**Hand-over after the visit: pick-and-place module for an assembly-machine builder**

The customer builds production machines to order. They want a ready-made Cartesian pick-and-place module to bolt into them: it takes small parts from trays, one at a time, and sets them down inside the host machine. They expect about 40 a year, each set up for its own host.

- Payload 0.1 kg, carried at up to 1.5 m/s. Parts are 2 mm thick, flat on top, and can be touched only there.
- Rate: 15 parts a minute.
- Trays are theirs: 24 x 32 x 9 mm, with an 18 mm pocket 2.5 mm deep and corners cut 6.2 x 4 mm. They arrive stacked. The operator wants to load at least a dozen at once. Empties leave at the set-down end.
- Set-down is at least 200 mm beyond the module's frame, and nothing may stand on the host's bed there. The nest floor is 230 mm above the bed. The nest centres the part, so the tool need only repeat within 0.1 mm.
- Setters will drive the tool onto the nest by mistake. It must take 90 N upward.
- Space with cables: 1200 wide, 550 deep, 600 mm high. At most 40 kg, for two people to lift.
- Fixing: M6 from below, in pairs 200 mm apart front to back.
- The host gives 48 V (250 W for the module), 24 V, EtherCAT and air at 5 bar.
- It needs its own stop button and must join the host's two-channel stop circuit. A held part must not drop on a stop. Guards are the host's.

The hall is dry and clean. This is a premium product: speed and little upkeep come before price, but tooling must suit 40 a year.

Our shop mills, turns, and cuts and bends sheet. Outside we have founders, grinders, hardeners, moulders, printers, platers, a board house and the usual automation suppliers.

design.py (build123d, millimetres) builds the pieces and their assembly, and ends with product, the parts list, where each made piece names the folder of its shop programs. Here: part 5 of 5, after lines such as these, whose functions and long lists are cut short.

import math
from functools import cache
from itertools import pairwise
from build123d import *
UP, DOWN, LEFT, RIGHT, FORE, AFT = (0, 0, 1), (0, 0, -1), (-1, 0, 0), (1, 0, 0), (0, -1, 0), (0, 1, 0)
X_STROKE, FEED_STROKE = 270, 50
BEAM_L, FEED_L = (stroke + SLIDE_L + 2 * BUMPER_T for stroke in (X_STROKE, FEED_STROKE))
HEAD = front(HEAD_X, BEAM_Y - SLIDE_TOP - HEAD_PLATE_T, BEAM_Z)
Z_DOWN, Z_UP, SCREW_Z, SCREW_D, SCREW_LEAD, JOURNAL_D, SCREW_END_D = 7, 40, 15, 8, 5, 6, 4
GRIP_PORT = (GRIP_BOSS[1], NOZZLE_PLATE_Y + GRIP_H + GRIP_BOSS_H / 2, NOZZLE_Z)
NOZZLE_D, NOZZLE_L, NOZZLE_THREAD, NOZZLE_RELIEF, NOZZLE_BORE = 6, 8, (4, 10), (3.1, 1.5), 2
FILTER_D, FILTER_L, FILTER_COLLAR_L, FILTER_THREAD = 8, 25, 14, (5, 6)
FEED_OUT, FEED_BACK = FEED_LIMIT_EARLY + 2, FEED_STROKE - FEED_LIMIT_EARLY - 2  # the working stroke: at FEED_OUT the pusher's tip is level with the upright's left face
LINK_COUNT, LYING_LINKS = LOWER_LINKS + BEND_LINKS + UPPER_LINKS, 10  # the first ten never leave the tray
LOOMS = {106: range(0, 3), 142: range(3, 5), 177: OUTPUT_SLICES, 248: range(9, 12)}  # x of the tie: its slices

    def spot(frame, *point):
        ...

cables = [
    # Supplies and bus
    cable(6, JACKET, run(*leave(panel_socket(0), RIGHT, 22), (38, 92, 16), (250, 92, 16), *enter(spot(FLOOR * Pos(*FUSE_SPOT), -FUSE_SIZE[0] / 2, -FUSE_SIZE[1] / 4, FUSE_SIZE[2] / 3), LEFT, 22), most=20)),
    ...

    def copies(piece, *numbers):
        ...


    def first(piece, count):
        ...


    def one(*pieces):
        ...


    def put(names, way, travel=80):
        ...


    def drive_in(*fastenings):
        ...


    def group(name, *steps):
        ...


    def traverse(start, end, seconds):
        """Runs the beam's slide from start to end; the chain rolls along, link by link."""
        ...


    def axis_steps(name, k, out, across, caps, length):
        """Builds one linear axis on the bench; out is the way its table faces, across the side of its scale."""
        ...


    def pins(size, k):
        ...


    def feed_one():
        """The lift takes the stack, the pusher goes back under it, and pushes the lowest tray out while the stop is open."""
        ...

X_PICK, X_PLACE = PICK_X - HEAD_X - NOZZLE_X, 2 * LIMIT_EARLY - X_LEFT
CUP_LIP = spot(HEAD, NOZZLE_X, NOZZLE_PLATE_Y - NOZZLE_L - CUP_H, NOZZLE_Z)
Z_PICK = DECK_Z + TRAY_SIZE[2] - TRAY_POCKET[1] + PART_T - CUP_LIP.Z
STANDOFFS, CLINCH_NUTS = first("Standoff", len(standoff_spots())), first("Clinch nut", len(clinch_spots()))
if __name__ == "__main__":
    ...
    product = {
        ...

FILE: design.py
        # Rails. 48 V, 8 A: host, power socket, fuse block (5 A for each drive), the three drives.
        # 24 V, 3 A, fused in the host: logic socket, terminal strip; from there the bus coupler, the sensors and the stop board.
        # The stop board (1.1 A, fused at 2 A) feeds the safety relay, and each drive's logic and brake output by a five-core lead: 24 V, run, two torque-off lines, 0 V.
        # 5 V, 0.25 A: each drive feeds its own encoder and Hall sensors. Air, 5 bar: inlet, regulator with dump valve, valve manifold; its first valve, the ejector's, is fed from ahead of the dump valve.
        # Beam motor (2 A, 6 A peak), its Hall sensors: drive 1, two 8 mm cables over the upright. Its read head: drive 1, through the chain.
        # Z motor (1.5 A peak) and brake (24 V, 0.2 A), encoder, home board: drive 2, through the chain, the head plug and the motor's two leads.
        # Feed motor (2 A, 6 A peak), its Hall sensors: drive 3, two 8 mm cables through the right leg. Its read head: drive 3, a free loop. Its two limit switches, the right also for home: drive 3.
        # Beam limit switches and part sensor: sensor box, harness connector 1, strip, input slices; the limit switches also go from the strip to drive 1.
        # Fibre amplifier (tray at the pick station): harness connector 2, strip, input slices. Vacuum, pressure, lift and rotary switches: strip, input slices.
        # Valves, blow-off valve and dump valve (24 V, 40 mA each): output slices, fed through the safety relay and the stop board.
        # Stop button, in series with the host's buttons and guard switches at the stop chain socket: two channels to the safety relay, which finds cross faults and stuck contacts.
        # At once it drops the run line, so that the drives brake (the beam at its rated 40 N, in 70 mm), and the valves' supply, which dumps the air of the lift and the tray stop.
        # The ejector's tube is on the outlet of its valve that is open without current, so the suction goes on; the other outlet is plugged.
        # After 0.2 s it opens both torque-off inputs of each drive, and the brake falls. It stays off until the reset button is pressed; its status goes to an input slice.
        # Bus: bus socket, drive 2, drive 1, drive 3, bus coupler.
        # Bonding: left leg to the strip, lift table to the deck, chain bracket to the earth core of the Z motor's cable.
        "cables": cables,
        "order": [
            *axis_steps("beam", 1, FORE, UP, [[put(one(cap), way), put([f"Shock absorber-{k}", f"Absorber plunger-{k}"], way, 30), put([f"Absorber nut-{k}"], way, 50)]
                                              for cap, way, k in (("End cap", LEFT, 1), ("Cable cap", RIGHT, 2))], BEAM_L),
            *axis_steps("feed", 2, UP, AFT, [[put(one(cap), way), put([f"Bumper-{k}"], way, 10)] for cap, way, k in (("Feed end cap", RIGHT, 1), ("Feed cable cap", LEFT, 2))], FEED_L),
            # The bearings go into the block by their flanges, on a mandrel that centres the spacer, and onto the screw by the upper inner ring
            group("bearings", put(one("Bearing block"), UP), put(one("Bearing outer ring", "Bearing inner ring"), DOWN, 10), put(one("Bearing spacer"), UP, 20),
                  put(["Bearing outer ring-2", "Bearing inner ring-2"], UP, 10)),
            group("screw drive", put(one("Z carriage"), FORE), put(one("Flag magnet"), AFT, 10), put(one("Ball screw", "Ball nut"), DOWN, 130), put(["@bearings"], UP, 50), put(one("Bearing lock nut"), UP, 30)),
            group("foot", put(one("Foot block"), DOWN), put(["Head bumper-1"], UP, 10)),
            group("motor", put(one("Motor plate"), UP), put(["Head bumper-2"], DOWN, 10), put(one("Z motor", "Z rotor"), UP, 30), *drive_in("motor"),
                  put(first("Board spacer", 2), UP, 20), put(one("Home board"), UP, 110), *drive_in("home board")),
            group("cover", put(one("Head cover"), FORE), put(one("Head plug"), FORE, 20), *drive_in("head plug")),
            group("bracket", put(one("Chain bracket"), FORE), put(one("Earth stud"), AFT, 10), put(["Ring terminal-4"], FORE, 10), put(one("Earth nut"), FORE, 10)),
            group("nozzle plate", put(one("Nozzle plate"), FORE), put(pins("Head", 4), AFT, 20)),
            group("nozzle", put(one("Nozzle holder"), AFT), put(one("Nozzle"), DOWN, 20), put(one("Suction cup"), DOWN, 10), put(one("Nozzle filter", "Filter collar"), RIGHT, 60),
                  put(["@nozzle plate"], FORE, 20), put(first("Washer M3", 2), AFT, 10), *drive_in("nozzle holder")),
            # The ball nut is tightened last of the screw drive, run up under the bearings, while the foot block is still off
            group("head", put(one("Head plate"), FORE), put(pins("Head", 2), FORE, 20), put(one("Miniature rail"), FORE, 30), *drive_in("z rail"), put(one("Miniature rail block"), UP, 110),
                  put(["@screw drive"], FORE, 60), *drive_in("bearing block", "z block", "ball nut"), put(["@foot"], DOWN, 30), *drive_in("foot block"),
                  put(one("Coupling"), UP, 60), put(["@motor"], UP, 60), put(pins("Head", 3), AFT, 20), *drive_in("motor plate", "coupling"), put(["@cover"], FORE, 50), *drive_in("head cover"),
                  put(["@bracket"], UP, 120), *drive_in("chain bracket", "bracket foot")),
            group("lift arm", put(one("Lift arm"), UP), put(first("Lift pin", 4), UP, 20)),
            group("lift", put(one("Lift hanger"), AFT), put([*one("Lift cylinder body", "Lift cylinder table"), *first("Lift reed switch", 2)], FORE), *drive_in("lift body"),
                  put(copies("Flow control", 1, 2), RIGHT, 20), put(one("Lift bar"), UP, 20), *drive_in("lift bar"), put(first("Lift post", 2), UP, 20), *drive_in("lift posts"),
                  put(["@lift arm"], UP, 40), *drive_in("lift arm"), put(["Ring terminal-3"], FORE, 10), *drive_in("lift earth")),
            group("stop", put(one("Cam hanger"), AFT), put(one("Rotary actuator body", "Rotary actuator shaft"), FORE), *drive_in("rotary"), put(copies("Flow control", 3, 4), LEFT, 20),
                  put(["Miniature rail-2"], AFT, 30), *drive_in("cam rail"), put(["Miniature rail block-2"], DOWN, 90), put(one("Crank"), AFT, 30), *drive_in("crank"), put(one("Track roller"), AFT, 20),
                  put(one("Yoke"), AFT, 20), *drive_in("yoke")),
            group("air panel", put(one("Air panel"), AFT), put([*one("Vacuum ejector", "Vacuum switch", "Pressure switch"), *first("Harness connector", 2)], FORE), *drive_in("air units"),
                  put(first("Elbow fitting", 2), FORE, 20)),
            group("port block", put(one("Port block"), UP), put(one("Tube fitting"), DOWN, 20)),
            group("sensor", put(one("Sensor arm"), FORE), put(one("Part sensor"), AFT, 20), *drive_in("part sensor"), put(one("Sensor stand"), AFT, 20), *drive_in("sensor arm")),
            group("filter", put(one("Line filter"), UP), put(one("Filter clip"), UP, 40)),
            group("upright", put(one("Upright"), UP), put(["@filter"], LEFT, 30), put([*one("Sensor box"), "Tube clip-2"], LEFT, 30), put(["Tube clip-3"], RIGHT, 10), *drive_in("upright clips", "feed clip", "sensor box"), put(first("Sensor plug", 3), LEFT, 20),
                  put(one("Magazine"), RIGHT, 40), *drive_in("magazine")),

            group("beam", put(one("Beam carrier"), AFT), put(copies("Tube clip", 4, 5), AFT, 10), *drive_in("carrier clips"), put(pins("Frame", 3), FORE, 20), put(["@beam axis"], FORE), *drive_in("beam bed"),
                  put(first("Limit switch", 2), UP, 20), *drive_in("limit switches"), put(first("Tray spacer", 4), UP, 20), put(one("Chain tray"), UP, 30), *drive_in("chain tray"),
                  put(pins("Head", 1), FORE, 20), put(["@head"], FORE, 130), *drive_in("head plate"),
                  # The read head is set on a feeler gauge against the scale, and tightened from the rear
                  {"put": one("Read head"), "path": [[-45, 0, 0], [0, 0, 40]]}, *drive_in("head reader"),
                  *[{"put": [link], "in_place": "opened"} for link in ("Chain fixed end-1", *first("Chain link", LINK_COUNT - 2), "Chain moving end-1")], *drive_in("fixed end", "moving end"), put(one("Cable guard"), AFT, 20), *drive_in("guard"),
                  put(["@nozzle"], FORE, 40), *drive_in("nozzle plate")),
            group("feed load", put(one("Tray holder"), UP), put(["Read head-2", "Pusher post-1"], DOWN, 20), *drive_in("feed reader", "pusher post"), put(one("Pusher"), DOWN, 20), *drive_in("pusher")),
            group("front guide", put(["Track guide-1"], UP), put(one("Fibre head"), FORE, 20)),
            group("deck", put(one("Deck"), UP), put([*pins("Frame", 1), *pins("Frame", 2)], UP, 20), put(first("Post bush", 2), DOWN, 20), put(first("Bush circlip", 2), UP, 10),
                  put(["Ring terminal-2"], DOWN, 10), *drive_in("deck earth"), put(["@air panel"], DOWN), *drive_in("air panel"),
                  put(["@lift"], DOWN), put(["@stop"], DOWN), *drive_in("hangers"), put(["@front guide", "Track guide-2"], UP, 20), *drive_in("guides"), put(one("Stop finger"), UP, 100), *drive_in("finger"),
                  put(one("Emergency stop button", "Reset button"), UP, 30), put(one("Emergency stop contacts", "Reset contacts"), DOWN, 30), put(["@port block"], UP, 30), *drive_in("port block"), put(one("Run tee"), UP, 20),
                  put(one("Nest plate", "Fibre amplifier"), UP, 20), *drive_in("nest plate", "amplifier"), put(["@sensor"], UP), *drive_in("sensor stand"),
                  put(["@upright"], UP, 60), *drive_in("upright"), put(one("Beam post"), UP, 40), *drive_in("post foot"), put(["@beam"], UP, 220), *drive_in("post", "carrier end"),
                  put(["Cable clip-1", "Tube clip-1"], FORE, 12), *drive_in("front clips"),
                  put(first("Feed spacer", 6), UP, 20), put(["@feed axis"], UP, 200), *drive_in("feed bed"),
                  {"put": ["@feed load"], "path": [[FEED_STROKE, 0, 0], [0, 110, 0], [0, 0, 100]]}, put(one("Abutment"), UP), *drive_in("feed load"),
                  put(copies("Limit switch", 3, 4), UP, 20), *drive_in("feed limits")),
            group("floor", put(one("Floor sheet"), UP), put([*STANDOFFS, *CLINCH_NUTS], DOWN, 20), put(one("Stop board", "Relay rail"), UP, 20), *drive_in("stop board", "relay rail"), put(one("Safety relay"), UP, 20),
                  put([*one("Regulator", "Terminal strip", "Fuse block"), *first("Servo drive", 3)], UP, 20), put([*one("Valve manifold", "Blanking plug"), *first("Solenoid valve", 3)], UP, 20), *drive_in("floor units")),
            group("left leg", put(one("Left leg"), LEFT), put(one("Power socket", "Logic socket", "Bus socket", "Inlet fitting"), LEFT, 30), put(["Inlet fitting-2", "Ring terminal-1"], RIGHT, 20), *drive_in("leg earth")),
            group("right leg", put(one("Right leg"), RIGHT), put(one("Stop chain socket"), RIGHT, 30)),
            group("terminal", put(one("Terminal plate"), UP), put(one("DIN rail"), UP, 20), *drive_in("terminal rail"), put(first("Nut M4", 3), DOWN, 20), put(one("Bus coupler"), UP, 20),
                  put([*first("Input slice", 7), *first("Output slice", 4), *one("End slice")], UP, 100), put(one("Bus plug"), UP, 70)),
            put(first("Floor bar", 2), UP), put(["@floor"], UP, 30), *drive_in("floor sheet"),
            put(["@left leg"], LEFT), put(["@right leg"], RIGHT), *drive_in("left leg", "right leg"), put(one("Front frame"), FORE), *drive_in("front frame"),
            put(["@terminal"], UP, 230), *drive_in("terminal plate"), put(["@deck"], UP, 200), *drive_in("deck left", "deck right"), put(one("Rear panel"), AFT), *drive_in("rear panel"), put(one("Tray"), UP, 20),
            {"put": [*first("Cable tie", len(LOOMS)), *one("Motor cable tie")], "in_place": "tied"},
        ],
        "show": [
            {"move": {"z": Z_UP, "feed": FEED_OUT}, "seconds": 0.3},
            *feed_one(),
            *traverse(0, X_PICK, 0.7),
            {"move": {"z": Z_PICK}, "seconds": 0.4},
            {"move": {"z": Z_UP}, "seconds": 0.4},
            *traverse(X_PICK, X_PLACE, 0.9),
            {"move": {"z": Z_PICK}, "seconds": 0.4},
            {"move": {"z": Z_UP}, "seconds": 0.4},
            *traverse(X_PLACE, 0, 0.3),
            {"move": {"z": 0, "feed": 0}, "seconds": 0.3},
        ],
        "spec": {"grams": 32000, "volts": 48, "watts": 250, "loads": [{"on": "Nozzle holder-1", "newtons": 90, "way": UP}],
                 # The 0.85 bar are below the room's pressure
                 "flows": [{"of": "air", "bar": 0.85, "bore": NOZZLE_BORE, "in": CUP_LIP + Vector(UP) * 2.5,
                            "out": spot(HEAD, GRIP_PORT[0] + FILTER_L + FILTER_COLLAR_L - 2, *GRIP_PORT[1:])}]},
    }
